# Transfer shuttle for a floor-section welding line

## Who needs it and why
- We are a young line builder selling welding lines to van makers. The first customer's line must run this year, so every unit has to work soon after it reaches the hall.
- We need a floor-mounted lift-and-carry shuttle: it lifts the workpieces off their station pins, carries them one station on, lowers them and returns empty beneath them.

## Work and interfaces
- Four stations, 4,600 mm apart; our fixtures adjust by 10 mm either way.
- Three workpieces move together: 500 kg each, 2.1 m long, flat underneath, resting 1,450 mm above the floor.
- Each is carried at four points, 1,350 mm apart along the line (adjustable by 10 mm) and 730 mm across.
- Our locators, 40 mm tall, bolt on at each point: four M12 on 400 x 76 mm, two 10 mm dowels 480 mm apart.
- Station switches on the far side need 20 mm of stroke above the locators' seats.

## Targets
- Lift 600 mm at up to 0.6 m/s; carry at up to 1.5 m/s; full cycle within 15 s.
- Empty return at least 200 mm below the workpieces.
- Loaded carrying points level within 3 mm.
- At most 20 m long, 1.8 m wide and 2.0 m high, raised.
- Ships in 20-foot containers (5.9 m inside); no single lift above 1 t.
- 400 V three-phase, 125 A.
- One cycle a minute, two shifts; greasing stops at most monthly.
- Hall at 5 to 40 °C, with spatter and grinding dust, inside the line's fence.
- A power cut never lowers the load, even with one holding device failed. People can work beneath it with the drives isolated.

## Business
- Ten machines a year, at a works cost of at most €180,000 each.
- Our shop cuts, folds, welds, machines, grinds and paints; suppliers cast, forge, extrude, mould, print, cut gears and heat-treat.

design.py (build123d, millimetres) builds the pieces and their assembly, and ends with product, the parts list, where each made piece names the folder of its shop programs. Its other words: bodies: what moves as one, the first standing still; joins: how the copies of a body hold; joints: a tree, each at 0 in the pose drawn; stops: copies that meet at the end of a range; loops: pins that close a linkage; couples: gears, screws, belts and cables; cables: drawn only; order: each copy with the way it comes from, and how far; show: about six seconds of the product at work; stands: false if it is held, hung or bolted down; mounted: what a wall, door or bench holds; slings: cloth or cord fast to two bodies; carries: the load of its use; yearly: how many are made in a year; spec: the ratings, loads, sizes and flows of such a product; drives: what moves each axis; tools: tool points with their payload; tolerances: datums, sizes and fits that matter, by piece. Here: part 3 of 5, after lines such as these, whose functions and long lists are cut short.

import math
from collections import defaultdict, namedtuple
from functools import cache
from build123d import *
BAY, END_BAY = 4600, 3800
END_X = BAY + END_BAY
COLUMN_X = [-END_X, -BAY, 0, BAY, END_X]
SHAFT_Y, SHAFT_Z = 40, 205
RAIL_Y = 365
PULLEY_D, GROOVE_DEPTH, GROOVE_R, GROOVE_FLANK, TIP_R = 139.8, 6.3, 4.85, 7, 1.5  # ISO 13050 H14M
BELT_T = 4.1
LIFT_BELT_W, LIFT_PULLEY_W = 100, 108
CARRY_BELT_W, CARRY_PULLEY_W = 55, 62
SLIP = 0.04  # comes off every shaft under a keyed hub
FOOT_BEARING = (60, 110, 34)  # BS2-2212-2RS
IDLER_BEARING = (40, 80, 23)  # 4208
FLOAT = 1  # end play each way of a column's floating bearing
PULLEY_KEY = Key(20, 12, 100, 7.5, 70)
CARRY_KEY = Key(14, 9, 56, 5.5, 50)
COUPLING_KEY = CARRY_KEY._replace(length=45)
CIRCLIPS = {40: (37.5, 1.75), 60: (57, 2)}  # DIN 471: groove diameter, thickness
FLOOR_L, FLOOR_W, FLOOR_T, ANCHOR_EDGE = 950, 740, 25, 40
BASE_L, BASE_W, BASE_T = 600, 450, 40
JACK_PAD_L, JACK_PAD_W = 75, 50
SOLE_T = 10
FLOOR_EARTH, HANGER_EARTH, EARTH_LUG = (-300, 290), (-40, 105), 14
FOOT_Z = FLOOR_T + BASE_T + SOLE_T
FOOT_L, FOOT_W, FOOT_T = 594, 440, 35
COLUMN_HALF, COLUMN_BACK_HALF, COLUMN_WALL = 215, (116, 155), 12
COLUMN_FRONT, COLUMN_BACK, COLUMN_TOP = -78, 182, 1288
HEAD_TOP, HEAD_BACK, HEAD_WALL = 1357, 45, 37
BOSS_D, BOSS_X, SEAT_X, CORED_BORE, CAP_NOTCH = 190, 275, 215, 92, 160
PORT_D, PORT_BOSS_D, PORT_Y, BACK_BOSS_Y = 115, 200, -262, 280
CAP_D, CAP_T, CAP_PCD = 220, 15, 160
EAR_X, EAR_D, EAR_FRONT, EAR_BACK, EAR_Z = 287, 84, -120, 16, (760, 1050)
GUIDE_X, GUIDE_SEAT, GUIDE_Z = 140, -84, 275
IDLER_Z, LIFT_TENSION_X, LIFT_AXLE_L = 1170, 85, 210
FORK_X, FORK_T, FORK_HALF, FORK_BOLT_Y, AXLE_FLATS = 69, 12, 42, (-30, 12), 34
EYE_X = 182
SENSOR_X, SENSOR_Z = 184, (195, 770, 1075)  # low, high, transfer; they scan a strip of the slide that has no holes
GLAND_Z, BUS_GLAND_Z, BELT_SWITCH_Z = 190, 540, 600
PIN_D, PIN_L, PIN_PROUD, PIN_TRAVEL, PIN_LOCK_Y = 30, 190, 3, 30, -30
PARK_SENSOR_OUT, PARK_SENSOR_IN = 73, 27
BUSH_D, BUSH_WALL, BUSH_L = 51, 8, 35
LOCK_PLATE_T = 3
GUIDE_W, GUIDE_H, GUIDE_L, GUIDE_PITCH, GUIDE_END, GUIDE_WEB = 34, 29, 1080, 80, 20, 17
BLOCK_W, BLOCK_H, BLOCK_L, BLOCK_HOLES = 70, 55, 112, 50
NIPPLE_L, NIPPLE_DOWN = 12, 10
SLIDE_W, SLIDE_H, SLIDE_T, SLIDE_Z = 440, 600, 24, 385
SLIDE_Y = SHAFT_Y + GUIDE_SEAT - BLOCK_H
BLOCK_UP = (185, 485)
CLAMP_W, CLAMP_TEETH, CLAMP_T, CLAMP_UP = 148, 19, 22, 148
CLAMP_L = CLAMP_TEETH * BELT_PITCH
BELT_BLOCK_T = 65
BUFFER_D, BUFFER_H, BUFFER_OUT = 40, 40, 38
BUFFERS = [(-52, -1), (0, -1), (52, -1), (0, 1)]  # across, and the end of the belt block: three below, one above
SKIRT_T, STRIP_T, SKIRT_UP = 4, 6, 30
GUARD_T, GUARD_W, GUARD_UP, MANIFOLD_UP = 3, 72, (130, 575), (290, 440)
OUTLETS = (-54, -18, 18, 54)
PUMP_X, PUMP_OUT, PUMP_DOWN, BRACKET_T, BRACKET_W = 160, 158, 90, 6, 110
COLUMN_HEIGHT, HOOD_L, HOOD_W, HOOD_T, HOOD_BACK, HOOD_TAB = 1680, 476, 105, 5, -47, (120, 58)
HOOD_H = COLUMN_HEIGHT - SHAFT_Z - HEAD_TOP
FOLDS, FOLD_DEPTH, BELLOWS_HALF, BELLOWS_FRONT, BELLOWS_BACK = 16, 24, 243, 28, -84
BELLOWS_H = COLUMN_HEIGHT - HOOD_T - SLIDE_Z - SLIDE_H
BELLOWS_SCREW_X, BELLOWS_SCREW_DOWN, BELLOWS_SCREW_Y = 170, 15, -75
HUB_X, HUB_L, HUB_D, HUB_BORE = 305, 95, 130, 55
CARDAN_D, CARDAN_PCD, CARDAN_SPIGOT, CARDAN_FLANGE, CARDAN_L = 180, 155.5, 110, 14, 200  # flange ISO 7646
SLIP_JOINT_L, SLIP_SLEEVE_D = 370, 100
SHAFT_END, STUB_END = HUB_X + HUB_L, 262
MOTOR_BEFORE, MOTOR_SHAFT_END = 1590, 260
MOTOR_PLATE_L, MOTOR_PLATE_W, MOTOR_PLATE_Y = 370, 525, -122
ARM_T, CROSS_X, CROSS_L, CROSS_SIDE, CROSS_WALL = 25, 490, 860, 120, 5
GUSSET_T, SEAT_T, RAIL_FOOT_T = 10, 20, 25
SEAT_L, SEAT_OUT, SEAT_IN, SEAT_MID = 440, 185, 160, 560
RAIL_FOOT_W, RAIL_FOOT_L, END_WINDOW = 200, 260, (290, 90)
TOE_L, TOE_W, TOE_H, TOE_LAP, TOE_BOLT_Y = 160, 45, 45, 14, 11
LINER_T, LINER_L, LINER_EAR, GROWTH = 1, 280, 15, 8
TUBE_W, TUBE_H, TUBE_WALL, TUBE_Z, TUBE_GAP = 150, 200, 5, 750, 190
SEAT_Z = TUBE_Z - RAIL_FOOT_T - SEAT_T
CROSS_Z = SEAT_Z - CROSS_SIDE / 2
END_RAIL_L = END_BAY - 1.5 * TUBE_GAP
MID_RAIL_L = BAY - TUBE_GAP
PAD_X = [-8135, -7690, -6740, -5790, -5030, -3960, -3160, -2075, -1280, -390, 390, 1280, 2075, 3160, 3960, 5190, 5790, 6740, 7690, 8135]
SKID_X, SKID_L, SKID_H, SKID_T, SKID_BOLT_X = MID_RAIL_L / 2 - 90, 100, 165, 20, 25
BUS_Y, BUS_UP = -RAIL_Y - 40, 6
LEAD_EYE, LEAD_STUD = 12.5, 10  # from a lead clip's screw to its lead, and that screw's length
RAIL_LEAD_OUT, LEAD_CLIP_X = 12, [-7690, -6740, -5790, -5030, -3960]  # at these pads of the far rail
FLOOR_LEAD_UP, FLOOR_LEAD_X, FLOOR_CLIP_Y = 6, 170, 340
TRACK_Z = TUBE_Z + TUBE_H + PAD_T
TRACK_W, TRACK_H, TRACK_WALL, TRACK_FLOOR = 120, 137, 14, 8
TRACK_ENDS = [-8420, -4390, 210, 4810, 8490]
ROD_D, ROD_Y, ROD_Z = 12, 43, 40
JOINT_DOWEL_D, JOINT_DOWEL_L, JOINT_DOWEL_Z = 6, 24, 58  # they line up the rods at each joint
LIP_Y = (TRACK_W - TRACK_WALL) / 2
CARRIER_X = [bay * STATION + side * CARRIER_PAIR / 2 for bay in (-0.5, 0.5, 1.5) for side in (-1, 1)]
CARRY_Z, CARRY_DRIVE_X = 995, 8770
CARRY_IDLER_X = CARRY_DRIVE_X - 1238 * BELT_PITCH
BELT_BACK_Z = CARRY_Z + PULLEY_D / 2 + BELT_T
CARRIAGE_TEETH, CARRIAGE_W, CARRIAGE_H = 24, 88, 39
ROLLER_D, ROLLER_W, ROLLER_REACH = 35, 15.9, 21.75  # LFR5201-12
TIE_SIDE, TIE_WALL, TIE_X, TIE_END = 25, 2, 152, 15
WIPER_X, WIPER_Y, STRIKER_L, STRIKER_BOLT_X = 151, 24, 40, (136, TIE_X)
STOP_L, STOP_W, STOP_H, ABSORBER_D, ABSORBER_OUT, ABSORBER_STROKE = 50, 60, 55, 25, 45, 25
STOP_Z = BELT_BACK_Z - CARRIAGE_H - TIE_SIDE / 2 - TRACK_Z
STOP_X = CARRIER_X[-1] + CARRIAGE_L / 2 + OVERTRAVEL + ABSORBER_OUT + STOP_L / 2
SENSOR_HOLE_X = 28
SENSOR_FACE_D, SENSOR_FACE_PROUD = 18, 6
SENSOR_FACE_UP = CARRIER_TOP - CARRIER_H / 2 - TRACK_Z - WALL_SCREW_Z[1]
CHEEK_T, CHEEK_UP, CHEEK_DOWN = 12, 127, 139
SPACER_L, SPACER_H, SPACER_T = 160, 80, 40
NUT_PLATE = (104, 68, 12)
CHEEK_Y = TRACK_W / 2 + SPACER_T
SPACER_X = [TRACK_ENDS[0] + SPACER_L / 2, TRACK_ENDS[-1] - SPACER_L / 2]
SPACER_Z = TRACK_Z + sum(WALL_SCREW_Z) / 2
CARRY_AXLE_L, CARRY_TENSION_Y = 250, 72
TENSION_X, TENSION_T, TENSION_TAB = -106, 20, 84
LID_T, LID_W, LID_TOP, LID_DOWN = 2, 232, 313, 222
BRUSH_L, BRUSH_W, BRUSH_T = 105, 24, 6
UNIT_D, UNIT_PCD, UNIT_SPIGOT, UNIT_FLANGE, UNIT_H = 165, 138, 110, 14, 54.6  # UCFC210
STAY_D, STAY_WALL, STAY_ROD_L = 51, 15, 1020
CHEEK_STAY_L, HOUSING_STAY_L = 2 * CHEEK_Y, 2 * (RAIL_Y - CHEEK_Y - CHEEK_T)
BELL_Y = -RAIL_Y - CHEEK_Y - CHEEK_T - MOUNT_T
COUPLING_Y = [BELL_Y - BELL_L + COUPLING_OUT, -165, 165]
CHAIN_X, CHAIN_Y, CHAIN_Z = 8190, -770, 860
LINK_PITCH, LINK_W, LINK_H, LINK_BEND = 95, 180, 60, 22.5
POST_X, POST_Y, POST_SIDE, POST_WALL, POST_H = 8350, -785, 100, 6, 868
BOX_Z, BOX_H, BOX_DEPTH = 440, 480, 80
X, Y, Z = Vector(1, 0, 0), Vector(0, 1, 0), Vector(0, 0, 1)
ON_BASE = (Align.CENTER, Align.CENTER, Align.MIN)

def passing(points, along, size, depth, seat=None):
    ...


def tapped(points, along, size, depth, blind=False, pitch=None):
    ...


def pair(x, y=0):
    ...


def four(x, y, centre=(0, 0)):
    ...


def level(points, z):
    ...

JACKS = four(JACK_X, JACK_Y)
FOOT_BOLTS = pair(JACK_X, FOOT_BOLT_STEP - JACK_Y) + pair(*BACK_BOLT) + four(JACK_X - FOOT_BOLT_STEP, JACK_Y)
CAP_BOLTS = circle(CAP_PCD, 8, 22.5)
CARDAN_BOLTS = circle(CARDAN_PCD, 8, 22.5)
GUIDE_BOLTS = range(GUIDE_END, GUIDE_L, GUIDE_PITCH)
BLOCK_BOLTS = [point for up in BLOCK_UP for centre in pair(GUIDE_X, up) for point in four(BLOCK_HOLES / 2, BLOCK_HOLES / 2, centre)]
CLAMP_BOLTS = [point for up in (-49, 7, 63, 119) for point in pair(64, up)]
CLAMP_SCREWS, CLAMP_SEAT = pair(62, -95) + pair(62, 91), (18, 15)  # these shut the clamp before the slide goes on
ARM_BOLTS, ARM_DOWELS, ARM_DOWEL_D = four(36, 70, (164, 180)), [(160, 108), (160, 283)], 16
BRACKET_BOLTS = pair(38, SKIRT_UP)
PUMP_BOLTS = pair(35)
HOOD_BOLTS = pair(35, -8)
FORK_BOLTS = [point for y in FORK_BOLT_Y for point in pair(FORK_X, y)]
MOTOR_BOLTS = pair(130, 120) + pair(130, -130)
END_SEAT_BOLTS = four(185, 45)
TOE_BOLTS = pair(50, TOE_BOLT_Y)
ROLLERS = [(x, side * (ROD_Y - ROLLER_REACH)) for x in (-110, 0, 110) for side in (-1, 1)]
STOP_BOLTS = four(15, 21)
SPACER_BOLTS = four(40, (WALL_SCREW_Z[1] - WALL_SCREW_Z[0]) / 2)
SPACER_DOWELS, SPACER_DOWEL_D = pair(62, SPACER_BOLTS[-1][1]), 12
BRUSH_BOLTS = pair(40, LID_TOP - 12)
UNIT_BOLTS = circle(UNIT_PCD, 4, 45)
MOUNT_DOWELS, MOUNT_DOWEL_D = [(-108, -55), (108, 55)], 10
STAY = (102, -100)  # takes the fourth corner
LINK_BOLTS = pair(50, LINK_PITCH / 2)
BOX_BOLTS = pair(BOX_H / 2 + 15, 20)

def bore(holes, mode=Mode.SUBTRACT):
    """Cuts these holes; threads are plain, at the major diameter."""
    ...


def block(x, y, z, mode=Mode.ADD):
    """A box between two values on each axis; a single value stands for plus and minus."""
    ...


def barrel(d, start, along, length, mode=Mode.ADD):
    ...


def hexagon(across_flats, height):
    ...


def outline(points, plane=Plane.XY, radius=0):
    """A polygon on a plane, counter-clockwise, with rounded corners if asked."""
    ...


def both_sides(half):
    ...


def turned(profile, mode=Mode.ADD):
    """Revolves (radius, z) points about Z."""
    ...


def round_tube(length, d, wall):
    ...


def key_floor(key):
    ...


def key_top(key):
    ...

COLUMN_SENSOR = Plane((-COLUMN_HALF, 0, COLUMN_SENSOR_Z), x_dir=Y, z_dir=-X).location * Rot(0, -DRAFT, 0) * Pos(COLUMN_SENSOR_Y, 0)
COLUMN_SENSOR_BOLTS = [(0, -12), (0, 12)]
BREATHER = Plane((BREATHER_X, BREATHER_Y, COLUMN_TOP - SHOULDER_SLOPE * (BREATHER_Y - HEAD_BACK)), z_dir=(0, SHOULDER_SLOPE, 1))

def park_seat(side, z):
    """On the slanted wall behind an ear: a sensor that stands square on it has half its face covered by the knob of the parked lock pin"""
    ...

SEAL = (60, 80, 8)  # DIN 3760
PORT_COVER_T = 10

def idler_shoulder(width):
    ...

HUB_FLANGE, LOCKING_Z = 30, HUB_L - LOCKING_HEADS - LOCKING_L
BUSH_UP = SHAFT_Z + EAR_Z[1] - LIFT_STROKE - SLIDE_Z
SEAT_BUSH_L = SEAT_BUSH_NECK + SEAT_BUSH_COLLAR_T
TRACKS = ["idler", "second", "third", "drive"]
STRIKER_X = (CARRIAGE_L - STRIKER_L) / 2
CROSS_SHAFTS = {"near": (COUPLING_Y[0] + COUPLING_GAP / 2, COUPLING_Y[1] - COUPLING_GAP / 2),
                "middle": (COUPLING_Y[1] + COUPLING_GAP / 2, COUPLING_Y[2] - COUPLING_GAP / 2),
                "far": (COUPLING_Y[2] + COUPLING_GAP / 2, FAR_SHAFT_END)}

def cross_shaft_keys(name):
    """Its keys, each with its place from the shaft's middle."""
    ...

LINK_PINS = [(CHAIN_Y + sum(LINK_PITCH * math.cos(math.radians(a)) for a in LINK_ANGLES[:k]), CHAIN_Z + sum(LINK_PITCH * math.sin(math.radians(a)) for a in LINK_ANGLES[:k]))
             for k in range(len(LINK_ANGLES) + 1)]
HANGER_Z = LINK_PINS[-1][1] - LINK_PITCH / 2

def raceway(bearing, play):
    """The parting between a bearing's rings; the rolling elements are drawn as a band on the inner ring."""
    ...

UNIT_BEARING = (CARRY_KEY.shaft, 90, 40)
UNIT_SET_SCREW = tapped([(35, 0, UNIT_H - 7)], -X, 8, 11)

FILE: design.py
def make_flange_bearing_inner():
    with BuildPart() as part:
        turned([(35, 3), *raceway(UNIT_BEARING, 0)[1:-1], (35, UNIT_H), (CARRY_KEY.shaft / 2, UNIT_H), (CARRY_KEY.shaft / 2, 3)])
        bore(UNIT_SET_SCREW)
    return part.part


def make_shaft_seal():
    """Drawn free: the lip is 0.4 tight on the shaft, and the rim has the standard's oversize."""
    with BuildPart() as part:
        r, outer, width = SEAL[0] / 2 - 0.4, SEAL[1] / 2 + 0.15, SEAL[2]
        turned([(r, 1), (r + 2, 1), (r + 3, width - 2), (outer - 2, width - 2), (outer - 2, 0), (outer, 0), (outer, width), (r + 1, width), (r, 3)])
    return part.part


def make_circlip(size):
    groove, t = CIRCLIPS[size]
    with BuildPart() as part:
        with BuildSketch():
            Circle(groove / 2 + 5)
            Circle(groove / 2, mode=Mode.SUBTRACT)
            with Locations((groove / 2, 0)):
                Rectangle(14, 5, mode=Mode.SUBTRACT)
        extrude(amount=t)
    return part.part


def make_key(key):
    """Drawn in its seat, on the +X side of a shaft along Z."""
    with BuildPart() as part:
        with BuildSketch(Plane.YZ.offset(key_floor(key))):
            SlotOverall(key.length, key.width - 0.02, rotation=90)
        extrude(amount=key.height)
    return part.part


def belt(centres, width):
    """From a pulley on the origin to one on +X."""
    with BuildPart() as part:
        with BuildSketch():
            with Locations((centres / 2, 0)):
                SlotCenterToCenter(centres, PULLEY_D + 2 * BELT_T)
                SlotCenterToCenter(centres, PULLEY_D, mode=Mode.SUBTRACT)
        extrude(amount=width / 2, both=True)
    return part.part


def make_lift_belt():
    return belt(IDLER_Z, LIFT_BELT_W)


def make_carry_belt():
    return belt(CARRY_DRIVE_X - CARRY_IDLER_X, CARRY_BELT_W)


def guide_section(play):
    half = GUIDE_W / 2 + play
    return both_sides([(half, 0), (half, 9 + play), (half - 5, 13 + play), (half - 5, 17 - play), (half, 21 - play), (half, GUIDE_H - 3 + play), (half - 3, GUIDE_H + play)])


def make_guide_rail():
    """Along +Y, its seat on z = 0."""
    with BuildPart() as part:
        extrude(outline(guide_section(0), Plane.XZ), amount=-GUIDE_L)
        bore(passing([(0, y, GUIDE_H) for y in GUIDE_BOLTS], -Z, 8, GUIDE_H, seat=(14, GUIDE_H - GUIDE_WEB)))
    return part.part


BLOCK_THREADS = tapped(level(four(BLOCK_HOLES / 2, BLOCK_HOLES / 2), BLOCK_H), -Z, 8, 13)


def make_guide_block():
    with BuildPart() as part:
        block(BLOCK_W / 2, 40, (7.5, BLOCK_H))
        block(BLOCK_W / 2 - 1, BLOCK_L / 2, (8, BLOCK_H - 2))  # end caps with wipers
        barrel(8, (0, BLOCK_L / 2, BLOCK_H - NIPPLE_DOWN), Y, NIPPLE_L)  # grease fitting
        extrude(outline(guide_section(0.04), Plane.XZ), amount=BLOCK_L, both=True, mode=Mode.SUBTRACT)
        bore(BLOCK_THREADS)
    return part.part


ROLLER_STUD = 15


def make_track_roller():
    """Grooved roller, screw and the eccentric bush that sets it to the rod by up to 0.75. Drawn as one and centred, the shoulder on z = 0"""
    middle = TRACK_Z + ROD_Z - BELT_BACK_Z + CARRIAGE_H
    with BuildPart() as part:
        barrel(8, (0, 0, 0), Z, ROLLER_STUD)
        with BuildSketch():
            RegularPolygon(8.5, 6, major_radius=False)
        extrude(amount=middle)
        with Locations((0, 0, middle)):
            Cylinder(ROLLER_D / 2, ROLLER_W)
            Torus(ROLLER_REACH, ROD_D / 2 + 0.04, mode=Mode.SUBTRACT)
        with BuildSketch(Plane.XY.offset(middle - ROLLER_W / 2)):
            RegularPolygon(6.5, 6, major_radius=False)
        extrude(amount=-7)
    return part.part


WIPER_STUD = 12


def make_rod_wiper():
    """Scraper and oil-soaked felt in a holder that lies against the tie bar; y runs toward the rod. Drawn as one with its captive screw"""
    rod_y, rod_z = ROD_Y - WIPER_Y, TRACK_Z + ROD_Z - BELT_BACK_Z + CARRIAGE_H
    with BuildPart() as part:
        block(16, (TIE_SIDE / 2 + 0.3 - WIPER_Y, rod_y - 6.5), (-24, 0))
        block(12, (0, rod_y - 4), (rod_z - 4.4, rod_z + 4.4))
        barrel(ROD_D + 0.08, (-20, rod_y, rod_z), X, 40, Mode.SUBTRACT)
        barrel(6, (0, 0, 0), Z, WIPER_STUD)
        barrel(10, (0, 0, -24), -Z, 4)
    return part.part


BRUSH_THREADS = tapped(level(BRUSH_BOLTS, 0), -Z, 6, BRUSH_T)


def make_belt_brush():
    """Sweeps the belt's back before the idler; axes as the housing cover's."""
    edge = LID_TOP + 4
    with BuildPart() as part:
        block(BRUSH_L / 2, (edge - BRUSH_W, edge), (-BRUSH_T, 0))
        block(CARRY_BELT_W / 2, (LID_TOP + 1, edge), (0, CARRY_Z + CHEEK_UP + LID_T - BELT_BACK_Z))
        bore(BRUSH_THREADS)
    return part.part


def make_lift_buffer():
    with BuildPart() as part:
        Cylinder(BUFFER_D / 2, BUFFER_H, align=ON_BASE)
        chamfer(part.edges().group_by(Axis.Z)[-1], 3)
        barrel(8, (0, 0, 0), -Z, 16)
    return part.part


ABSORBER_TAIL = 95


def make_shock_absorber():
    """Its lock nut is on z = 0. Body, nut and plunger are drawn as one, at rest"""
    button = 8
    with BuildPart() as part:
        barrel(ABSORBER_D, (0, 0, -ABSORBER_TAIL), Z, ABSORBER_TAIL + ABSORBER_OUT - ABSORBER_STROKE - button)
        barrel(8, (0, 0, 0), Z, ABSORBER_OUT)
        barrel(22, (0, 0, ABSORBER_OUT), -Z, button)
        hexagon(30, 8)
    return part.part


BELLOWS_THREADS = tapped([(x, BELLOWS_H, SLIDE_Y - BELLOWS_SCREW_Y) for x, _ in pair(BELLOWS_SCREW_X)], -Y, 6, 10)


def make_bellows():
    """Pleated cloth round three sides of the guides, between two end frames; axes as the slide's, from its top edge."""
    frame, cloth = 4, 2
    step = (BELLOWS_H - 10 - frame) / (2 * FOLDS)
    folds = []
    for k in range(2 * FOLDS + 1):
        half, front = (size - FOLD_DEPTH * (k % 2 == 0) for size in (BELLOWS_HALF, BELLOWS_FRONT))
        rim = both_sides([(half, -front), (half, -BELLOWS_BACK), (half - cloth, -BELLOWS_BACK), (half - cloth, cloth - front)])
        folds.append(outline(rim, Plane((0, frame + k * step, 0), x_dir=X, z_dir=Y)))
    with BuildPart() as part:
        loft(folds, ruled=True)
        block(HOOD_L / 2, (BELLOWS_H - 10, BELLOWS_H), (BELLOWS_BACK + 3, SLIDE_Y - SHAFT_Y - HOOD_BACK + HOOD_W))
        block(SLIDE_W / 2, (0, frame), (0, SLIDE_T + frame))
        block(SLIDE_W / 2, (-2 * BELLOWS_SCREW_DOWN, 0), (SLIDE_T, SLIDE_T + frame))
        bore(BELLOWS_THREADS + passing(level(pair(BELLOWS_SCREW_X, -BELLOWS_SCREW_DOWN), SLIDE_T), Z, 6, frame))
    return part.part


def make_lifting_eye():
    with BuildPart() as part:
        turned([(0, -36), (12, -36), (12, 0), (25, 0), (25, 8), (16, 16), (0, 16)])
        with Locations(Plane((0, 0, 52), z_dir=X)):
            Torus(35, 10)
    return part.part


PUMP_THREADS = tapped(level(PUMP_BOLTS, 0), Z, 8, 24)


def make_grease_pump():
    with BuildPart() as part:
        with BuildSketch():
            RectangleRounded(BRACKET_W, BRACKET_W, 25)
        extrude(amount=42)
        turned([(0, 42), (36, 42), (36, 62), (50, 66), (50, 160), (54, 160), (54, 168), (50, 168), (50, 270), (54, 270), (54, 278), (46, 278), (46, 330), (40, 330), (40, 324), (4, 324), (4, 385), (0, 385)])
        for x in (-24, 0, 24):
            barrel(14, (x, BRACKET_W / 2 - 2, 22), Y, 14)  # bus in, grease outlet, bus out
        bore(PUMP_THREADS)
    return part.part


MANIFOLD_T, OUTLET_L = 35, 20


def make_grease_distributor():
    span = MANIFOLD_UP[1] - MANIFOLD_UP[0]
    with BuildPart() as part:
        block(SLIDE_T / 2, span / 2 + 22, (0, MANIFOLD_T))
        for y in OUTLETS:
            barrel(16, (0, y, MANIFOLD_T), Z, 7)
            barrel(9, (0, y, MANIFOLD_T), Z, OUTLET_L)
        bore(passing([(0, y, 0) for y in (-span / 2, span / 2)], Z, 6, MANIFOLD_T))
    return part.part


LIFT_SENSOR_OUT = COLUMN_FRONT - GUIDE_SEAT + BLOCK_H - 3


def make_lift_sensor():
    with BuildPart() as part:
        barrel(12, (0, 0, LIFT_SENSOR_OUT), -Z, 80)
        with BuildSketch():
            RegularPolygon(8.5, 6, major_radius=False)
        extrude(amount=4)
    return part.part


PIN_SENSOR_IN, PIN_SENSOR_OUT = ARM_T + SHAFT_Y + EAR_FRONT - PIN_PROUD - PIN_TRAVEL - SLIDE_Y + SLIDE_T - 2.5, 25
BELT_SWITCH_IN, BELT_SWITCH_OUT, BELT_SWITCH_THREAD = COLUMN_BACK - PULLEY_D / 2 - BELT_T, 25, 60
COLUMN_SENSOR_H = 38


def make_pin_sensor():
    """Looks through the yoke arm at the nose of a lock pin that is pushed home"""
    with BuildPart() as part:
        barrel(12, (0, 0, PIN_SENSOR_OUT), -Z, PIN_SENSOR_OUT + PIN_SENSOR_IN)
        hexagon(17, 4)
    return part.part


def make_park_sensor():
    """Sees the knob of a lock pin only while that pin is drawn back, out of the yoke's way"""
    with BuildPart() as part:
        barrel(12, (0, 0, PARK_SENSOR_OUT), -Z, PARK_SENSOR_OUT + PARK_SENSOR_IN)
        hexagon(17, 4)
    return part.part


def make_belt_switch():
    """The loaded strand of the lift belt holds its sprung roller in; a slack or parted belt lets it out"""
    roller = 14
    with BuildPart() as part:
        barrel(20, (0, 0, BELT_SWITCH_OUT), -Z, BELT_SWITCH_OUT + BELT_SWITCH_THREAD)
        barrel(10, (0, 0, 0), -Z, BELT_SWITCH_IN - roller / 2)
        barrel(roller, (-6, 0, roller / 2 - BELT_SWITCH_IN), X, 12)
        hexagon(27, 8)
    return part.part


def make_column_sensor():
    """Looks along -x, past the column's side, and sees the first slide go by."""
    with BuildPart() as part:
        block(22, 22, (0, COLUMN_SENSOR_H))
        barrel(28, (-23, 0, COLUMN_SENSOR_H / 2), X, 2)
        barrel(12, (22, 0, COLUMN_SENSOR_H / 2), X, 14)
        bore(passing(level(COLUMN_SENSOR_BOLTS, 0), Z, 6, COLUMN_SENSOR_H))
    return part.part


def make_breather():
    with BuildPart() as part:
        turned([(0, -12), (8, -12), (8, 12), (11, 12), (11, 20), (8, 23), (0, 23)])
        hexagon(22, 8)
    return part.part


def make_carry_sensor():
    """Its foot lies on the track's wall at z = 0, and its round face looks at the carrier's side, above the track and the home strip."""
    top = SENSOR_FACE_UP + SENSOR_FACE_D / 2 + 1
    with BuildPart() as part:
        block(40, (-14, 22), (0, 8))
        block(40, (12, top), (8, 34))
        block(40, (22, top), (8, 8 + SENSOR_FACE_PROUD), Mode.SUBTRACT)
        barrel(SENSOR_FACE_D, (0, SENSOR_FACE_UP, 8), Z, SENSOR_FACE_PROUD)
        barrel(12, (0, 12, 22), -Y, 16)
        bore(passing(level(pair(SENSOR_HOLE_X), 0), Z, 6, 8))
    return part.part


def make_cable_gland(opening=12):
    with BuildPart() as part:
        with BuildSketch():
            RegularPolygon(12, 6, major_radius=False)
        extrude(amount=16)
        barrel(20, (0, 0, 0), -Z, COLUMN_WALL)
        Hole(opening / 2)
    return part.part


def cable_clip(wall):
    """Jaws that are pushed down z onto the edge of a wall, which lies between y = -wall and 0."""
    block(8, (-wall - 1.5, 1.5), (-10, 1.5))
    block(8, (0.1 - wall, -0.1), (-10, 0), Mode.SUBTRACT)


def make_bus_cable_clip():
    with BuildPart() as part:
        cable_clip(TUBE_WALL)
        barrel(10, (0, BUS_UP, -10), Z, 10)
        barrel(7, (0, BUS_UP, -10), Z, 10, Mode.SUBTRACT)
    return part.part


MOTOR_CLIP_X, MOTOR_CLIP_EYES = 90, {15: 10, 9: 24}  # by the cable's diameter


def make_motor_cable_clip():
    with BuildPart() as part:
        cable_clip(CHEEK_T)
        for d, z in MOTOR_CLIP_EYES.items():
            barrel(d + 3, (0, 0, z), -Y, CHEEK_T)
            barrel(d, (0, 0, z), -Y, CHEEK_T, Mode.SUBTRACT)
    return part.part


def lead_clip(out):
    """Holds a 7 mm lead that runs along x, so far out from the face it is screwed to. Drawn as one with its captive screw"""
    with BuildPart() as part:
        block(8, (-LEAD_EYE - 4, 6), (0, 3))
        block(8, (-LEAD_EYE - 4, 4 - LEAD_EYE), (0, out))
        barrel(10, (-8, -LEAD_EYE, out), X, 16)
        barrel(7, (-8, -LEAD_EYE, out), X, 16, Mode.SUBTRACT)
        barrel(6, (0, 0, 0), -Z, LEAD_STUD)
        barrel(10, (0, 0, 3), Z, 3)
    return part.part


def make_lead_clip():
    return lead_clip(RAIL_LEAD_OUT)


def make_floor_clip():
    return lead_clip(FLOOR_LEAD_UP)


def make_earth_stud():
    with BuildPart() as part:
        with BuildSketch():
            RegularPolygon(8.5, 6, major_radius=False)
        extrude(amount=EARTH_LUG + 6)
        barrel(8, (0, 0, 0), -Z, 8)
    return part.part


# Sockets 1 to 11 as up, across, diameter: M40 for the lift motors, M23 for the carry motor and the encoders, M12 for sensors and bus
BOX_PLUGS = [(-200, 0, 46), (-60, -26, 26), (-125, 0, 46), (-60, 26, 26), (-10, -34, 16), (-10, 0, 16), (-10, 34, 16), (95, 0, 16), (155, -26, 26), (155, 26, 30), (40, -26, 16)]
BOX_EARTH = (40, 26, 14)


def make_connector_box():
    """x is up and z out from the post. The cabinet's cables have four connectors in its side, one for each motor and one for 24 V and signals; the stop button is on top"""
    half = BOX_H / 2
    with BuildPart() as part:
        block(half + 28, 36, (0, 6))
        extrude(outline(four(half, POST_SIDE / 2), radius=8), amount=BOX_DEPTH)
        for x, y, d in (*BOX_PLUGS, BOX_EARTH):
            barrel(d, (x, y, BOX_DEPTH), Z, 20)
        for x in (-177, -59, 59, 177):
            block((x - 47, x + 47), (0, POST_SIDE / 2 + 30), (24, 68))
        barrel(22, (half, -25, 50), X, 20)
        barrel(40, (half + 20, -25, 50), X, 14)
        bore(passing(level(BOX_BOLTS, 0), Z, 6, 6))
    return part.part


LINK_BAR = 10
LINK_THREADS = [hole for side in (-1, 1) for hole in tapped(level(LINK_BOLTS, side * LINK_H / 2), Z * -side, 8, LINK_BAR)]


def chain_link(holes=()):
    """From its eyes on the origin along +Y to the pins for the next link."""
    outer, middle = LINK_W / 2, LINK_PITCH / 2
    with BuildPart() as part:
        for side in (-1, 1):
            barrel(LINK_H, (side * outer, 0, 0), X * -side, 6)
            block((side * outer, side * (outer - 6)), (0, middle + 14), LINK_H / 2)
            barrel(LINK_H, (side * (outer - 6.3), LINK_PITCH, 0), X * -side, 6)
            block((side * (outer - 6.3), side * (outer - 12.3)), (middle - 14, LINK_PITCH), LINK_H / 2)
            block((side * outer, side * (outer - 12.3)), (middle - 14, middle + 14), LINK_H / 2)
            barrel(22, (side * outer, LINK_PITCH, 0), X * -side, 8)
            block(outer, (middle - 14, middle + 14), (side * LINK_H / 2, side * (LINK_H / 2 - LINK_BAR)))
        barrel(22.3, (-outer, 0, 0), X, LINK_W, Mode.SUBTRACT)
        bore(holes)
    return part.part


def make_chain_link():
    return chain_link()


def make_chain_end_link():
    return chain_link(LINK_THREADS)


# ---------------------------------------------------------------- Standard parts
# Screws are grade 10.9, tightened to torque; those with no lock nut or lock plate go in with medium threadlocker
# In or on aluminium the torque is lower: M6 5 Nm, M8 14 Nm, M10 28 Nm, M12 40 Nm; a clip screw, on its washer, takes 20 Nm
SCREW_KINDS = {"Cap screw": "ISO4762", "Hex bolt": "ISO4017", "Button screw": "ISO7380", "Set screw": "ISO4026"}
CAP_HEADS = {6: (10, 5), 8: (13, 6), 10: (16, 8), 12: (18, 10), 16: (24, 14)}  # diameter, key
HEX_HEADS = {10: (16, 6.4), 12: (18, 7.5), 14: (21, 8.8), 16: (24, 10), 20: (30, 12.5)}  # across flats, height
CLIP_WASHER_T, PLUNGER_L = 2, 25


def screw_size(name):
    return [int(number) for number in name.rpartition("M")[2].split("x")]


def make_screw(name):
    d, length = screw_size(name)
    with BuildPart() as part:
        barrel(d, (0, 0, 0), -Z, length)
        if name.startswith("Hex"):
            with BuildSketch():
                RegularPolygon(HEX_HEADS[d][0] / 2, 6, major_radius=False)
            extrude(amount=HEX_HEADS[d][1])
        else:
            top, key = 0, d / 2
            if name.startswith("Cap"):
                top, key = d, CAP_HEADS[d][1]
                Cylinder(CAP_HEADS[d][0] / 2, top, align=ON_BASE)
            if name.startswith("Button"):
                top, key = 0.55 * d, 4
                turned([(0, 0), (0.875 * d, 0), (0.8 * d, 0.22 * d), (0.42 * d, top), (0, top)])
            with BuildSketch(Plane.XY.offset(top)):
                RegularPolygon(key / 2, 6, major_radius=False)
            extrude(amount=-0.6 * key, mode=Mode.SUBTRACT)
    return part.part


def make_flange_bolt():
    with BuildPart() as part:
        with BuildSketch():
            RegularPolygon(8, 6, major_radius=False)
        extrude(amount=11.5)
        barrel(26, (0, 0, 0), Z, 3)
        barrel(12, (0, 0, 0), -Z, 25)
    return part.part


def make_clip_screw():
    with BuildPart() as part:
        with Locations((0, 0, CLIP_WASHER_T)):
            add(make_screw("Cap screw M8x55"))
        barrel(17, (0, 0, 0), Z, CLIP_WASHER_T)
    return part.part


def make_pin_lock_screw():
    """Its end reaches into the lock pin's waist, and its sprung ball sits in a detent."""
    with BuildPart() as part:
        add(make_screw(f"Set screw M8x{PLUNGER_L}"))
        with Locations((0, 0, 1.18 - PLUNGER_L)):
            Sphere(2.25)
    return part.part


def make_locating_ring():
    return round_tube(2 * FLOAT, FOOT_BEARING[1], 10)


def make_stay_rod():
    with BuildPart() as part:
        barrel(20, (0, 0, 0), -Z, STAY_ROD_L)
    return part.part


def nut(d, height):
    with BuildPart() as part:
        with BuildSketch():
            RegularPolygon(HEX_HEADS[d][0] / 2, 6, major_radius=False)
            Circle(d / 2, mode=Mode.SUBTRACT)
        extrude(amount=height)
    return part.part


def make_lock_nut():
    return nut(16, 14.8)


def make_stay_nut():
    return nut(20, 18)


def make_washer():
    with BuildPart() as part:
        turned([(10.5, 0), (18.5, 0), (18.5, 3), (10.5, 3)])
    return part.part


def dowel(d, length):
    with BuildPart() as part:
        Cylinder(d / 2, length, align=ON_BASE)
        chamfer(part.edges().filter_by(GeomType.CIRCLE), d / 10)
    return part.part


def make_arm_dowel():
    return dowel(ARM_DOWEL_D, 40)


def make_joint_dowel():
    return dowel(JOINT_DOWEL_D, JOINT_DOWEL_L)


def make_mount_dowel():
    return dowel(MOUNT_DOWEL_D, 30)


def make_cheek_dowel():
    return dowel(SPACER_DOWEL_D, 60)


# ---------------------------------------------------------------- Places, joins and order of assembly
PLACES = defaultdict(list)  # by piece
BODIES = defaultdict(list, frame=[])
JOINS, ASIDE, SLINGS = [], [], []


def facing(origin, z_dir, x_dir=None):
    return Plane(origin, x_dir=x_dir, z_dir=z_dir).location


def toward(place, way=Z):
    """A place's own direction in the machine's frame."""
    return (place * Pos(way)).position - place.position


def tidy(vector):
    return tuple(round(value, 3) + 0 for value in vector)


def new_copy(piece, place, body):
    PLACES[piece].append(place)
    BODIES[body].append(f"{piece}-{len(PLACES[piece])}")
    return BODIES[body][-1]


class Group:
    """Something that is put together step by step; its copies move with one body unless a step names another."""

    def __init__(self, name, body="frame"):
        self.name, self.body, self.steps = name, body, []

    def put(self, piece, *places, way=None, travel=80, body=None, join=None):
        """Copies of one piece. They come from `way`, or else along their own z; join is (copy, kind)."""
        names, by_way = [], defaultdict(list)
        for place in places:
            names.append(new_copy(piece, place, body or self.body))
            by_way[tidy(toward(place) if way is None else way)].append(names[-1])
        self.steps += [{"put": some, "from": side, "travel": travel} for side, some in by_way.items()]
        JOINS.extend([name, *join] for name in names if join)
        return names[0]

    def unit(self, *parts, way, travel=80):
        """The parts of one bought unit, each as (piece, place, body)."""
        names = [new_copy(*part) for part in parts]
        self.steps.append({"put": names, "from": tidy(way), "travel": travel})
        return names

    def thread(self, piece, place, body=None):
        self.steps.append({"put": [new_copy(piece, place, body or self.body)], "in_place": "threaded"})

    def screw(self, name, frames, points, z, body=None, clear=3):
        frames = frames if isinstance(frames, list) else [frames]
        self.put(name, *[frame * Pos(x, y, z) for frame in frames for x, y in points], travel=screw_size(name)[1] + clear, body=body)

    def set_screw(self, length, frame, tip, body=None, travel=45):
        """A radial one on the frame's +x side."""
        self.put(f"Set screw M8x{length}", frame * facing((tip + length, 0, 0), X), travel=travel, body=body)

    def mount(self, group, way=Z, travel=300, path=None):
        name = f"{group.name} {sum(done['group'].rpartition(' ')[0] == group.name for done in ASIDE) + 1}"
        ASIDE.append({"group": name, "steps": group.steps})
        self.steps.append({"put": ["@" + name], **({"path": path} if path else {"from": tidy(way), "travel": travel})})


OVER = Rot(180, 0, 0)  # turns a frame's z round and keeps its x


def line_frame(x, side=1):
    """On the line shaft, z along it; the keys face the front."""
    return facing((x, SHAFT_Y, SHAFT_Z), X * side, -Y)


def slide_frame(x):
    return facing((x, SLIDE_Y, SLIDE_Z), -Y, X)


def inward_sides(x):
    """The sides of a column that have a neighbour."""
    return [side for side in (-1, 1) if x * side < END_X]


def flanged(group, piece, frame, width):
    wheel = group.put(piece, frame, travel=500)
    group.put("Pulley flange", *[end * Pos(0, 0, width / 2) for end in (frame, frame * OVER)], travel=600, join=(wheel, "press"))
    return wheel


def idler(kind, frame, width, axle_body, wheel_body):
    group = Group(f"{kind.lower()} idler", wheel_body)
    wheel = flanged(group, f"{kind} idler", frame, width)
    axle = group.put(f"{kind} axle", frame, travel=200, body=axle_body)
    for end in (frame, frame * OVER):
        seat = end * Pos(0, 0, idler_shoulder(width))
        _, outer = group.unit(("Idler bearing inner", seat, axle_body), ("Idler bearing outer", seat, wheel_body), way=toward(end), travel=130)
        JOINS.append([outer, wheel, "press"])
        group.put("Idler circlip", seat * Pos(0, 0, IDLER_BEARING[2]), travel=110, body=axle_body, join=(axle, "snap"))
    return group


def coupling_hub(group, frame, shaft_copy):
    """On site each hub is turned to its cardan flange, with all slides at one height, before its locking assembly is tightened for good."""
    hub = group.put("Coupling hub", frame, travel=110, body="line shaft")
    # It slides in slack; its screws draw the taper rings into a press fit all round, on the shaft and in the hub, which can be released
    JOINS.append([group.put("Locking assembly", frame * Pos(0, 0, LOCKING_Z), travel=90, body="line shaft", join=(shaft_copy, "press")), hub, "press"])


def column_base(x):
    base = Group("base")
    floor = base.put("Floor plate", Pos(x, 0, 0))
    base.put("Base frame", Pos(x, 0, FLOOR_T), join=(floor, "weld"))
    base.put("Jack pad", *[Pos(*point, FLOOR_T) for point in four((BASE_L - JACK_PAD_L) / 2, (BASE_W - JACK_PAD_W) / 2, (x, 0))], join=(floor, "weld"))
    return base

def lifting_column(x):
    group, axis, slide = Group("column"), Pos(x, SHAFT_Y, SHAFT_Z), slide_frame(x)
    sides = inward_sides(x)
    group.put("Column" if x > -END_X else "First column", axis)

    wheel = Group("lift pulley", "line shaft")
    flanged(wheel, "Lift pulley", line_frame(x), LIFT_PULLEY_W)
    group.mount(wheel, path=[[0, 0, 400], [0, -300, 0]])
    spindle = Group("column shaft", "line shaft")
    shaft_copy = spindle.put("Column shaft" if len(sides) == 2 else "End column shaft", line_frame(x, sides[-1]))
    spindle.put("Pulley key", line_frame(x), way=-Y)
    group.mount(spindle, X, 720)
    group.set_screw(20, line_frame(x), key_top(PULLEY_KEY), "line shaft")
    for side in (-1, 1):
        end = line_frame(x, side)
        locates = side == sides[-1]
        seat = end * Pos(0, 0, SEAT_X + (0 if locates else FLOAT))
        inner, _ = group.unit(("Foot bearing inner", seat, "line shaft"), ("Foot bearing outer", seat, "frame"), way=X * side, travel=200)
        JOINS.append([inner, shaft_copy, "press"])
        if locates:
            group.put("Locating ring", seat * Pos(0, 0, FOOT_BEARING[2]), travel=170)
        group.put("Shaft circlip", seat * Pos(0, 0, FOOT_BEARING[2]), travel=170, body="line shaft", join=(shaft_copy, "snap"))
        if side in sides:
            cap = group.put("Bearing cap", end * Pos(0, 0, BOSS_X), travel=170)
            group.screw("Cap screw M10x30", end, CAP_BOLTS, BOSS_X + CAP_T)
            group.put("Shaft seal", end * Pos(0, 0, BOSS_X + CAP_T - SEAL[2] - 1), travel=130, join=(cap, "press"))
            coupling_hub(group, end * Pos(0, 0, HUB_X), shaft_copy)
    ports = [axis * facing((0, PORT_Y, 0), -Y, X)] * (x > -END_X) + [line_frame(x + BOSS_X)] * (x == END_X)
    for port in ports:
        group.put("Port cover", port)
        group.screw("Hex bolt M10x25", port, CAP_BOLTS, PORT_COVER_T)

    head, through_window = axis * Pos(0, 0, HEAD_TOP), [[0, 0, -300], [0, -300, 0]]
    for across, _ in pair(FORK_X):
        fork = new_copy("Axle fork", axis * facing((across - FORK_T / 2, 0, IDLER_Z), X, Y), "frame")
        group.steps.append({"put": [fork], "path": through_window})
    group.screw("Cap screw M6x50", head, FORK_BOLTS, -7)
    group.mount(idler("Lift", axis * facing((0, 0, IDLER_Z), X, Z), LIFT_PULLEY_W, "frame", f"lift idler {COLUMN_X.index(x) + 1}"), path=through_window)
    group.screw("Hex bolt M16x200", head, pair(LIFT_TENSION_X), 0)
    if x == END_X:
        group.put("Lift sensor", *[axis * facing((SENSOR_X, COLUMN_FRONT, z), -Y) for z in SENSOR_Z])
        group.put("Cable gland", axis * facing((0, COLUMN_BACK, GLAND_Z), Y))
    guides = [axis * facing((across, GUIDE_SEAT, GUIDE_Z), -Y, X) for across in (-GUIDE_X, GUIDE_X)]
    group.put("Guide rail", *guides)
    group.screw("Cap screw M8x30", guides, [(0, y) for y in GUIDE_BOLTS], GUIDE_WEB)
    for up, turn in zip(BLOCK_UP, (0, 180)):
        group.put("Guide block", *[slide * Pos(*point, -BLOCK_H) * Rot(0, 0, turn) for point in pair(GUIDE_X, up)], way=Z, travel=GUIDE_L + 200 - up, body="beam")

    # The belt's ends are laid into the open clamp in the window, in plain view, and the slide goes on last
    behind = slide * Pos(0, CLAMP_UP, -BELT_BLOCK_T)
    group.put("Belt clamp", behind * Pos(0, 0, -CLAMP_T) * Rot(0, 0, 90), travel=300, body="beam")
    group.thread("Lift belt", axis * facing((0, 0, 0), X, Z))
    anchor = Group("belt block", "beam")
    anchor.put("Belt block", behind)
    anchor.put("Lift buffer", *[behind * facing((across, side * CLAMP_L / 2, BUFFER_OUT), Y * side) for across, side in BUFFERS])
    group.mount(anchor, -Y)
    group.screw("Cap screw M10x70", behind, CLAMP_SCREWS, BELT_BLOCK_T - CLAMP_SEAT[1], "beam")
    group.put("Slide", slide, travel=300, body="beam")
    group.screw("Cap screw M8x25", slide, BLOCK_BOLTS, SLIDE_T - 9, "beam")
    group.screw("Cap screw M10x110", behind, CLAMP_BOLTS, BELT_BLOCK_T + SLIDE_T, "beam")
    group.put("Belt switch", axis * facing((0, COLUMN_BACK, BELT_SWITCH_Z), Y, X), travel=130)
    if x > -END_X:
        group.put("Breather", axis * BREATHER.location, travel=30)
    else:
        group.put("Column sensor", axis * COLUMN_SENSOR)
        group.screw("Cap screw M6x50", axis * COLUMN_SENSOR, COLUMN_SENSOR_BOLTS, COLUMN_SENSOR_H)

    left, right = [slide * facing((side * (SLIDE_W / 2 + GUARD_T), 0, SLIDE_T / 2), X * side, Z * -side) for side in (-1, 1)]
    group.put("Side guard", left * Rot(0, 180, 0), way=-X, travel=10, body="beam")
    group.put("Side guard", right * Pos(0, 0, -GUARD_T), way=X, travel=10, body="beam")
    group.screw("Button screw M6x16", [left, right], [(0, y) for y in GUARD_UP], 0, "beam")
    group.screw("Button screw M6x16", right, [(0, y) for y in MANIFOLD_UP], 0, "beam")
    group.put("Grease distributor", left * Pos(0, sum(MANIFOLD_UP) / 2), body="beam")
    group.screw("Cap screw M6x50", left, [(0, y) for y in MANIFOLD_UP], MANIFOLD_T, "beam")

    group.put("Lifting eye", *[head * Pos(point) for point in pair(EYE_X)])
    group.put("Bus gland", axis * facing((0, COLUMN_BACK, BUS_GLAND_Z), Y))
    group.put("Park sensor", *[axis * park_seat(side, z).location for side in sides for z in EAR_Z], travel=40)
    group.put("Lock pin", *[axis * facing((side * EAR_X, EAR_FRONT - PIN_PROUD, z), Y) for side in sides for z in EAR_Z], travel=150)
    group.put("Pin lock screw", *[axis * facing((side * (EAR_X + PIN_D / 2 - 1 + PLUNGER_L), PIN_LOCK_Y, z), X * side) for side in sides for z in EAR_Z], travel=40)
    group.put("Bellows cap", head)
    group.put("Lock plate", head * Pos(0, 0, HOOD_T))
    group.screw("Cap screw M8x25", head, HOOD_BOLTS, HOOD_T + LOCK_PLATE_T)
    SLINGS.append([group.put("Bellows", slide * Pos(0, SLIDE_H), travel=200), "frame", "beam"])
    group.screw("Button screw M6x12", head, pair(BELLOWS_SCREW_X, BELLOWS_SCREW_Y - SHAFT_Y), HOOD_H)
    group.screw("Button screw M6x16", slide, pair(BELLOWS_SCREW_X, SLIDE_H - BELLOWS_SCREW_DOWN), SLIDE_T + 4, "beam")
    return group


def lift_drive(x):
    group = Group("lift drive")
    _, output = group.unit(("Lift gearmotor", Pos(x, SHAFT_Y, SHAFT_Z), "frame"), ("Lift gear output", line_frame(x), "line shaft"), way=Z)
    for side in (-1, 1):
        coupling_hub(group, line_frame(x + side * (MOTOR_SHAFT_END - HUB_L), side), output)
    return group


def bolt_flange(machine, flange):
    """Four bolts from the front and four from behind."""
    for side in (1, -1):
        machine.screw("Hex bolt M14x35", flange, [point for point in CARDAN_BOLTS if point[0] * side > 0], CARDAN_FLANGE, "line shaft")


def cardan_shaft(machine, piece, start, end):
    """Bolts a shaft to the flange at start, and gives the flange that waits at end."""
    group, flanges = Group("cardan shaft", "line shaft"), [line_frame(start), line_frame(end, -1)]
    tube = group.put(piece, line_frame(start + SLIP_JOINT_L))
    for joint, flange in zip(("Slip joint", "Cardan joint"), flanges):
        group.put(joint, flange, way=-toward(flange), travel=130, join=(tube, "weld"))
    machine.mount(group, path=[[10, 0, 0], [0, 0, 1700]])
    bolt_flange(machine, flanges[0])
    return flanges[1]


def set_up_lift(machine):
    """Columns, shafts and gearmotors go in one after another, each pushed onto the last one's spigot."""
    for x in COLUMN_X:
        machine.mount(column_base(x))
    machine.put("Sole plate", *[Pos(x, 0, FOOT_Z - SOLE_T) for x in COLUMN_X])
    machine.put("Earth stud", *[Pos(x, 0, FLOOR_T) * Pos(FLOOR_EARTH) for x in COLUMN_X])
    # No bus lead comes down on the first column's outer side
    machine.put("Floor clip", *[Pos(x + side * (FLOOR_LEAD_X - LEAD_EYE), FLOOR_CLIP_Y, FLOOR_T) * Rot(0, 0, side * 90) for x in COLUMN_X for side in (-1, 1) if x > -END_X or side > 0])
    for before, x in zip([None, *COLUMN_X], COLUMN_X):
        if before is not None and x - before == BAY:
            motor = x - MOTOR_BEFORE
            machine.put("Motor plate", Pos(motor, SHAFT_Y + MOTOR_PLATE_Y, 0))
            waiting = cardan_shaft(machine, "Long shaft tube", before + SHAFT_END, motor - MOTOR_SHAFT_END)
            machine.mount(lift_drive(motor), path=[[10, 0, 0], [0, 0, 500]])
            machine.screw("Cap screw M16x45", Pos(motor, SHAFT_Y, FLOOR_T), MOTOR_BOLTS, 25)
            bolt_flange(machine, waiting)
            waiting = cardan_shaft(machine, "Short shaft tube", motor + MOTOR_SHAFT_END, x - SHAFT_END)
        elif before is not None:
            waiting = cardan_shaft(machine, "End shaft tube", before + SHAFT_END, x - SHAFT_END)
        machine.mount(lifting_column(x), path=[[10, 0, 0], [0, 0, 500]])
        foot = Pos(x, 0, FOOT_Z + FOOT_T)
        machine.put("Lock nut", *[foot * Pos(point) for point in JACKS])
        machine.screw("Hex bolt M16x100", foot, JACKS, 100 - FOOT_T - SOLE_T)  # levelling screws
        for side in (-1, 1):
            bolts = [point for point in FOOT_BOLTS if point[1] * side > 0]
            machine.put("Washer", *[foot * Pos(point) for point in bolts])
            machine.screw("Hex bolt M20x80", foot, bolts, 3, clear=80)
        if before is not None:
            bolt_flange(machine, waiting)


def seat_frame(x, side, rail):
    """On a seat's top face, y outward."""
    return facing((x + side * SEAT_MID, rail * RAIL_Y, SEAT_Z + SEAT_T), Z, X * rail)


def set_up_yokes(machine):
    for x in COLUMN_X:
        slide = slide_frame(x)
        for side in inward_sides(x):
            yoke = Group("yoke", "beam")
            tube = yoke.put("Cross tube", facing((x + side * CROSS_X, 0, CROSS_Z), Z, Y))
            arm = Pos(0, 0, SLIDE_T) if side > 0 else Pos(0, 0, SLIDE_T + ARM_T) * Rot(0, 180, 0)
            web = yoke.put("Yoke arm", slide * arm, way=-Y, travel=350, join=(tube, "weld"))
            yoke.put("Lock bush", slide * Pos(side * EAR_X, BUSH_UP, SLIDE_T - BUSH_L), way=Y, join=(web, "weld"))
            for rail in (-1, 1):
                yoke.put("Gusset", facing((x + side * CROSS_X, rail * CROSS_L / 2 + (rail + side) * GUSSET_T / 2, SEAT_Z), Y * -side, X * side), way=Y * rail, join=(tube, "weld"))
                yoke.put({-END_X: "Sliding seat", END_X: "End seat"}.get(x, "Rail seat"), seat_frame(x, side, rail) * Pos(0, 0, -SEAT_T), join=(tube, "weld"))
            machine.mount(yoke, path=[[0, -40, 0], [0, 0, 1300]])
            machine.put("Arm dowel", *[slide * Pos(side * across, up, 4) for across, up in ARM_DOWELS], body="beam", join=(f"Slide-{COLUMN_X.index(x) + 1}", "press"))
            machine.screw("Cap screw M16x45", slide, [(side * across, up) for across, up in ARM_BOLTS], SLIDE_T + ARM_T, "beam")
            machine.put("Pin sensor", slide * Pos(side * EAR_X, BUSH_UP, SLIDE_T + ARM_T), travel=40, body="beam")
        face = SLIDE_T + SKIRT_T + STRIP_T
        machine.put("Skirt", slide * Pos(0, 0, SLIDE_T), travel=500, body="beam")
        machine.put("Skirt strip", slide * Pos(0, SKIRT_UP, SLIDE_T + SKIRT_T), body="beam")
        machine.screw("Cap screw M10x30", slide * Pos(-pump_side(x) * PUMP_X, 0), BRACKET_BOLTS, face, "beam")
        machine.put("Pump bracket", slide * Pos(pump_side(x) * PUMP_X, -PUMP_DOWN, face), travel=300, body="beam")
        machine.screw("Hex bolt M10x35", slide * Pos(pump_side(x) * PUMP_X, 0), BRACKET_BOLTS, face + BRACKET_T, "beam")
        machine.put("Grease pump", pump_frame(x), way=-Y, travel=300, body="beam")
        machine.screw("Cap screw M8x25", pump_frame(x) * OVER, PUMP_BOLTS, BRACKET_T, "beam")


def pump_side(x):
    return 1 if abs(x) == END_X else -1


def pump_frame(x):
    """Under a grease pump; its connections face the column's middle."""
    return facing((x + pump_side(x) * PUMP_X, SLIDE_Y - SLIDE_T - SKIRT_T - STRIP_T - PUMP_OUT, SLIDE_Z - PUMP_DOWN + BRACKET_T), Z, Y * pump_side(x))


HANGER = facing((CHAIN_X, LINK_PINS[-1][0] - LINK_H / 2, HANGER_Z), -Y, X)


def lay_rail_tubes(machine, rail):
    y = rail * RAIL_Y
    for start, end in zip(COLUMN_X, COLUMN_X[1:]):
        group = Group("rail tube", "beam")
        outer = end - start == END_BAY
        middle = (start + end) / 2 - outer * math.copysign(TUBE_GAP / 4, end)
        tube = group.put("End rail tube" if outer else "Middle rail tube", Pos(middle, y, TUBE_Z + TUBE_H / 2))
        group.put("Track pad", *[Pos(x, y, TUBE_Z + TUBE_H) for x in PAD_X if start < x < end], join=(tube, "weld"))
        seats = [(x, seat_frame(x, side, rail)) for x, side in ((start, 1), (end, -1))]
        for x, seat in seats:
            foot, liner, under = ("End foot", "End liner", 0) if abs(x) == END_X else ("Rail foot", "Foot liner", LINER_T)
            group.put(foot, seat * Pos(0, 0, under), way=-Z, join=(tube, "weld"))
            if x < END_X:
                machine.put(liner, seat * Pos(0, 0, under - LINER_T), body="beam")
        if rail < 0 and end == END_X:
            group.put("Chain hanger", HANGER, way=-Z, join=(tube, "weld"))
        machine.mount(group, Z, 1200)
        if not outer:
            skids = [Pos(middle + x, y, TUBE_Z + TUBE_WALL) for x, _ in pair(SKID_X)]
            for skid, way in zip(skids, (-X, X)):
                machine.put("Belt skid", skid * facing((0, SKID_T / 2, 0), -Y, X), way=way, travel=160, body="beam")
            machine.screw("Button screw M6x20", [skid * OVER for skid in skids], pair(SKID_BOLT_X), TUBE_WALL, "beam")
        if rail < 0:
            half = (END_RAIL_L if outer else MID_RAIL_L) / 2
            mouths = [facing((middle + side * half, BUS_Y, TUBE_Z + TUBE_WALL), X * side, Y * side) for side in (-1, 1)]
            machine.put("Bus cable clip", *mouths, travel=20, body="beam", join=(tube, "clamp"))
        for x, seat in seats:
            if x == END_X:
                machine.screw("Hex bolt M16x40", seat * OVER, END_SEAT_BOLTS, SEAT_T, "beam")
            elif x == -END_X:
                machine.put("Seat bush", *[seat * OVER * Pos(point) for point in END_SEAT_BOLTS], travel=40, body="beam")
                machine.screw("Hex bolt M16x45", seat * OVER, END_SEAT_BOLTS, SEAT_BUSH_L, "beam")
            else:
                toes = [seat * Rot(0, 0, turn) * Pos(0, RAIL_FOOT_W / 2) for turn in (0, 180)]
                machine.put("Toe clamp", *toes, body="beam")
                machine.screw("Cap screw M12x60", toes, TOE_BOLTS, TOE_H, "beam")


def wall_frames(x, y, z, out):
    """On both sides of a track, z outward."""
    return [facing((x, y + side * out, z), Y * side, X) for side in (-1, 1)]


def track_with_rods(index, y):
    group = Group(f"{TRACKS[index]} track", "beam")
    profile = group.put(f"{TRACKS[index].capitalize()} track", Pos(TRACK_ENDS[index], y, TRACK_Z))
    for side in (-1, 1):  # each rod is laid into its open seat from the side, and the lip is rolled down on it
        rod = Pos(TRACK_ENDS[index], y + side * ROD_Y, TRACK_Z + ROD_Z)
        name = new_copy(("Idler rod", "Middle rod", "Middle rod", "Drive rod")[index], rod, "beam")
        group.steps.append({"put": [name], "path": [[0, -side * 20, 0], [0, 0, TRACK_H]]})
        JOINS.append([name, profile, "crimp"])
    if index:
        pins = [facing((TRACK_ENDS[index] + JOINT_DOWEL_L / 2, y + across, TRACK_Z + z), -X) for across, z in pair(LIP_Y, JOINT_DOWEL_Z)]
        group.put("Joint dowel", *pins, join=(profile, "press"))
    if index in (0, 3):
        end = 1 if index else -1
        stop, floor = Group("stop", "beam"), Pos(end * STOP_X, y, TRACK_Z + TRACK_FLOOR)
        stop.put("Stop block", floor)
        stop.put("Shock absorber", facing((end * (STOP_X - STOP_L / 2), y, TRACK_Z + STOP_Z), X * -end, Y), travel=110)
        group.mount(stop)
        group.screw("Cap screw M8x25", floor * OVER, STOP_BOLTS, TRACK_FLOOR)
    return group


def cheek(group, end, y, side):
    """One side of an end housing: end 0 has the idler, end 1 the drive."""
    x = (CARRY_IDLER_X, CARRY_DRIVE_X)[end]
    spacer = facing((SPACER_X[end], y + side * TRACK_W / 2, SPACER_Z), Y * side, X * -side)
    place = facing((x, y + side * (CHEEK_Y + CHEEK_T / 2) + CHEEK_T / 2, CARRY_Z), -Y, X)
    packing = group.put("Cheek spacer", spacer)
    if end:
        plate_group, unit = Group("drive cheek", "beam"), facing((x, y + side * (CHEEK_Y + CHEEK_T), CARRY_Z), Y * -side, X)
        plate_group.put("Drive cheek", place)
        plate_group.unit(("Flange bearing housing", unit, "beam"), ("Flange bearing inner", unit, "cross shaft"), way=Y * -side)
        plate_group.put("Flange bolt", *[unit * Pos(*point, CHEEK_T + UNIT_FLANGE) for point in UNIT_BOLTS])
        group.mount(plate_group, Y * side)
    else:
        group.put("Idler cheek", place, way=Y * side)
    group.put("Nut plate", spacer * Pos(0, 0, -TRACK_WALL - NUT_PLATE[2]), way=Z, travel=120)
    group.screw("Cap screw M10x80", spacer, SPACER_BOLTS, SPACER_T + CHEEK_T)
    group.put("Cheek dowel", *[spacer * Pos(*point, -10) for point in SPACER_DOWELS], join=(packing, "press"))


CROSS_AXIS = facing((CARRY_DRIVE_X, 0, CARRY_Z), Y, X)
COUPLINGS = [facing((CARRY_DRIVE_X, y, CARRY_Z), -Y, X) for y in COUPLING_Y]


def cross_frame(name):
    return CROSS_AXIS * Pos(0, 0, sum(CROSS_SHAFTS[name]) / 2)


def coupling_keys(group, name):
    group.put("Coupling key", *[cross_frame(name) * Pos(0, 0, z) for key, z in cross_shaft_keys(name) if key == COUPLING_KEY], way=X, body="cross shaft")


def drive_end(rail):
    y, name = rail * RAIL_Y, "near" if rail < 0 else "far"
    group, wheel = track_with_rods(3, y), CROSS_AXIS * Pos(0, 0, y)
    cheek(group, 1, y, -1)
    spindle = Group("cross shaft", "cross shaft")
    spindle.put(f"{name.capitalize()} cross shaft", cross_frame(name))
    spindle.put("Carry key", wheel, way=X)
    flanged(spindle, "Carry pulley", wheel, CARRY_PULLEY_W)
    spindle.set_screw(30, wheel, key_top(CARRY_KEY))
    group.mount(spindle, Y, 650)
    cheek(group, 1, y, 1)
    for side in (-1, 1):
        group.set_screw(10, wheel * Pos(0, 0, side * (CHEEK_Y + CHEEK_T - UNIT_SET_SCREW[0].at.Z)), (CARRY_KEY.shaft - SLIP) / 2, "cross shaft")
    coupling_keys(group, name)
    group.put("Jaw coupling", COUPLINGS[rail + 1], body="cross shaft")
    return group


def jointed_shaft():
    group = Group("jointed shaft", "cross shaft")
    group.put("Middle cross shaft", cross_frame("middle"))
    coupling_keys(group, "middle")
    group.put("Jaw coupling", COUPLINGS[1])
    return group


def idler_end(rail):
    y = rail * RAIL_Y
    group, tension = track_with_rods(0, y), facing((CARRY_IDLER_X + TENSION_X + TENSION_T / 2, y, CARRY_Z), -X, Y)
    cheek(group, 0, y, -1)
    group.put("Tension plate", tension, way=Y)
    group.mount(idler("Carry", facing((CARRY_IDLER_X, y, CARRY_Z), Y, -X), CARRY_PULLEY_W, "beam", f"carry idler {RAILS.index(rail) + 1}"), Y)
    cheek(group, 0, y, 1)
    group.put("Lock nut", *[tension * OVER * Pos(point) for point in pair(CARRY_TENSION_Y)], way=Z, travel=160)
    group.screw("Hex bolt M16x130", tension, pair(CARRY_TENSION_Y), TENSION_T)
    return group


def carriage_train(y):
    group = Group("carriage train", "carriers")
    beds = [Pos(x, y, BELT_BACK_Z - CARRIAGE_H) for x in CARRIER_X]
    group.put("Carriage", *beds)
    for piece, first in (("Short tie bar", 0), ("Long tie bar", 1)):
        spans = zip(CARRIER_X[first::2], CARRIER_X[first + 1::2])
        group.put(piece, *[Pos((a + b) / 2, y, BELT_BACK_Z - CARRIAGE_H - TIE_SIDE / 2) for a, b in spans], way=-Z)
    group.screw("Cap screw M8x16", [bed * OVER for bed in beds[1:]], [(-TIE_X, 0)], TIE_WALL, clear=TIE_SIDE + 3)
    group.screw("Cap screw M8x16", [bed * OVER for bed in beds[:-1]], [(TIE_X, 0)], TIE_WALL, clear=TIE_SIDE + 3)
    group.put("Track roller", *[bed * Pos(point) for bed in beds for point in ROLLERS], way=-Z, travel=50)
    ends = [beds[0] * Rot(0, 0, 180) * OVER, beds[-1] * OVER]
    group.put("Striker", *[end * Pos(STRIKER_X, 0) for end in ends])
    group.screw("Cap screw M8x40", ends, [(x, 0) for x in STRIKER_BOLT_X], TIE_SIDE)
    group.put("Rod wiper", *[bed * Pos(x, across) * Rot(0, 0, 180 * (across < 0)) for bed in beds for x, across in four(WIPER_X, WIPER_Y)], way=-Z, travel=50)
    return group


MOTOR_CLIP = facing((CARRY_DRIVE_X + MOTOR_CLIP_X, -RAIL_Y - CHEEK_Y, CARRY_Z - CHEEK_DOWN), -Z, -X)


def tie_housings(machine):
    def stay(y, way=Y):
        return facing((CARRY_DRIVE_X + STAY[0], y, CARRY_Z + STAY[1]), way, X)

    far = RAIL_Y + CHEEK_Y + CHEEK_T
    machine.put("Cheek stay", stay(-RAIL_Y - CHEEK_Y), stay(RAIL_Y - CHEEK_Y), way=X, body="beam")
    machine.put("Housing stay", stay(-HOUSING_STAY_L / 2), way=X, body="beam")
    machine.put("Stay rod", stay((BELL_Y + far + STAY_ROD_L) / 2), travel=STAY_ROD_L + 20, body="beam")
    machine.put("Stay nut", stay(far), stay(BELL_Y, -Y), travel=30, body="beam")
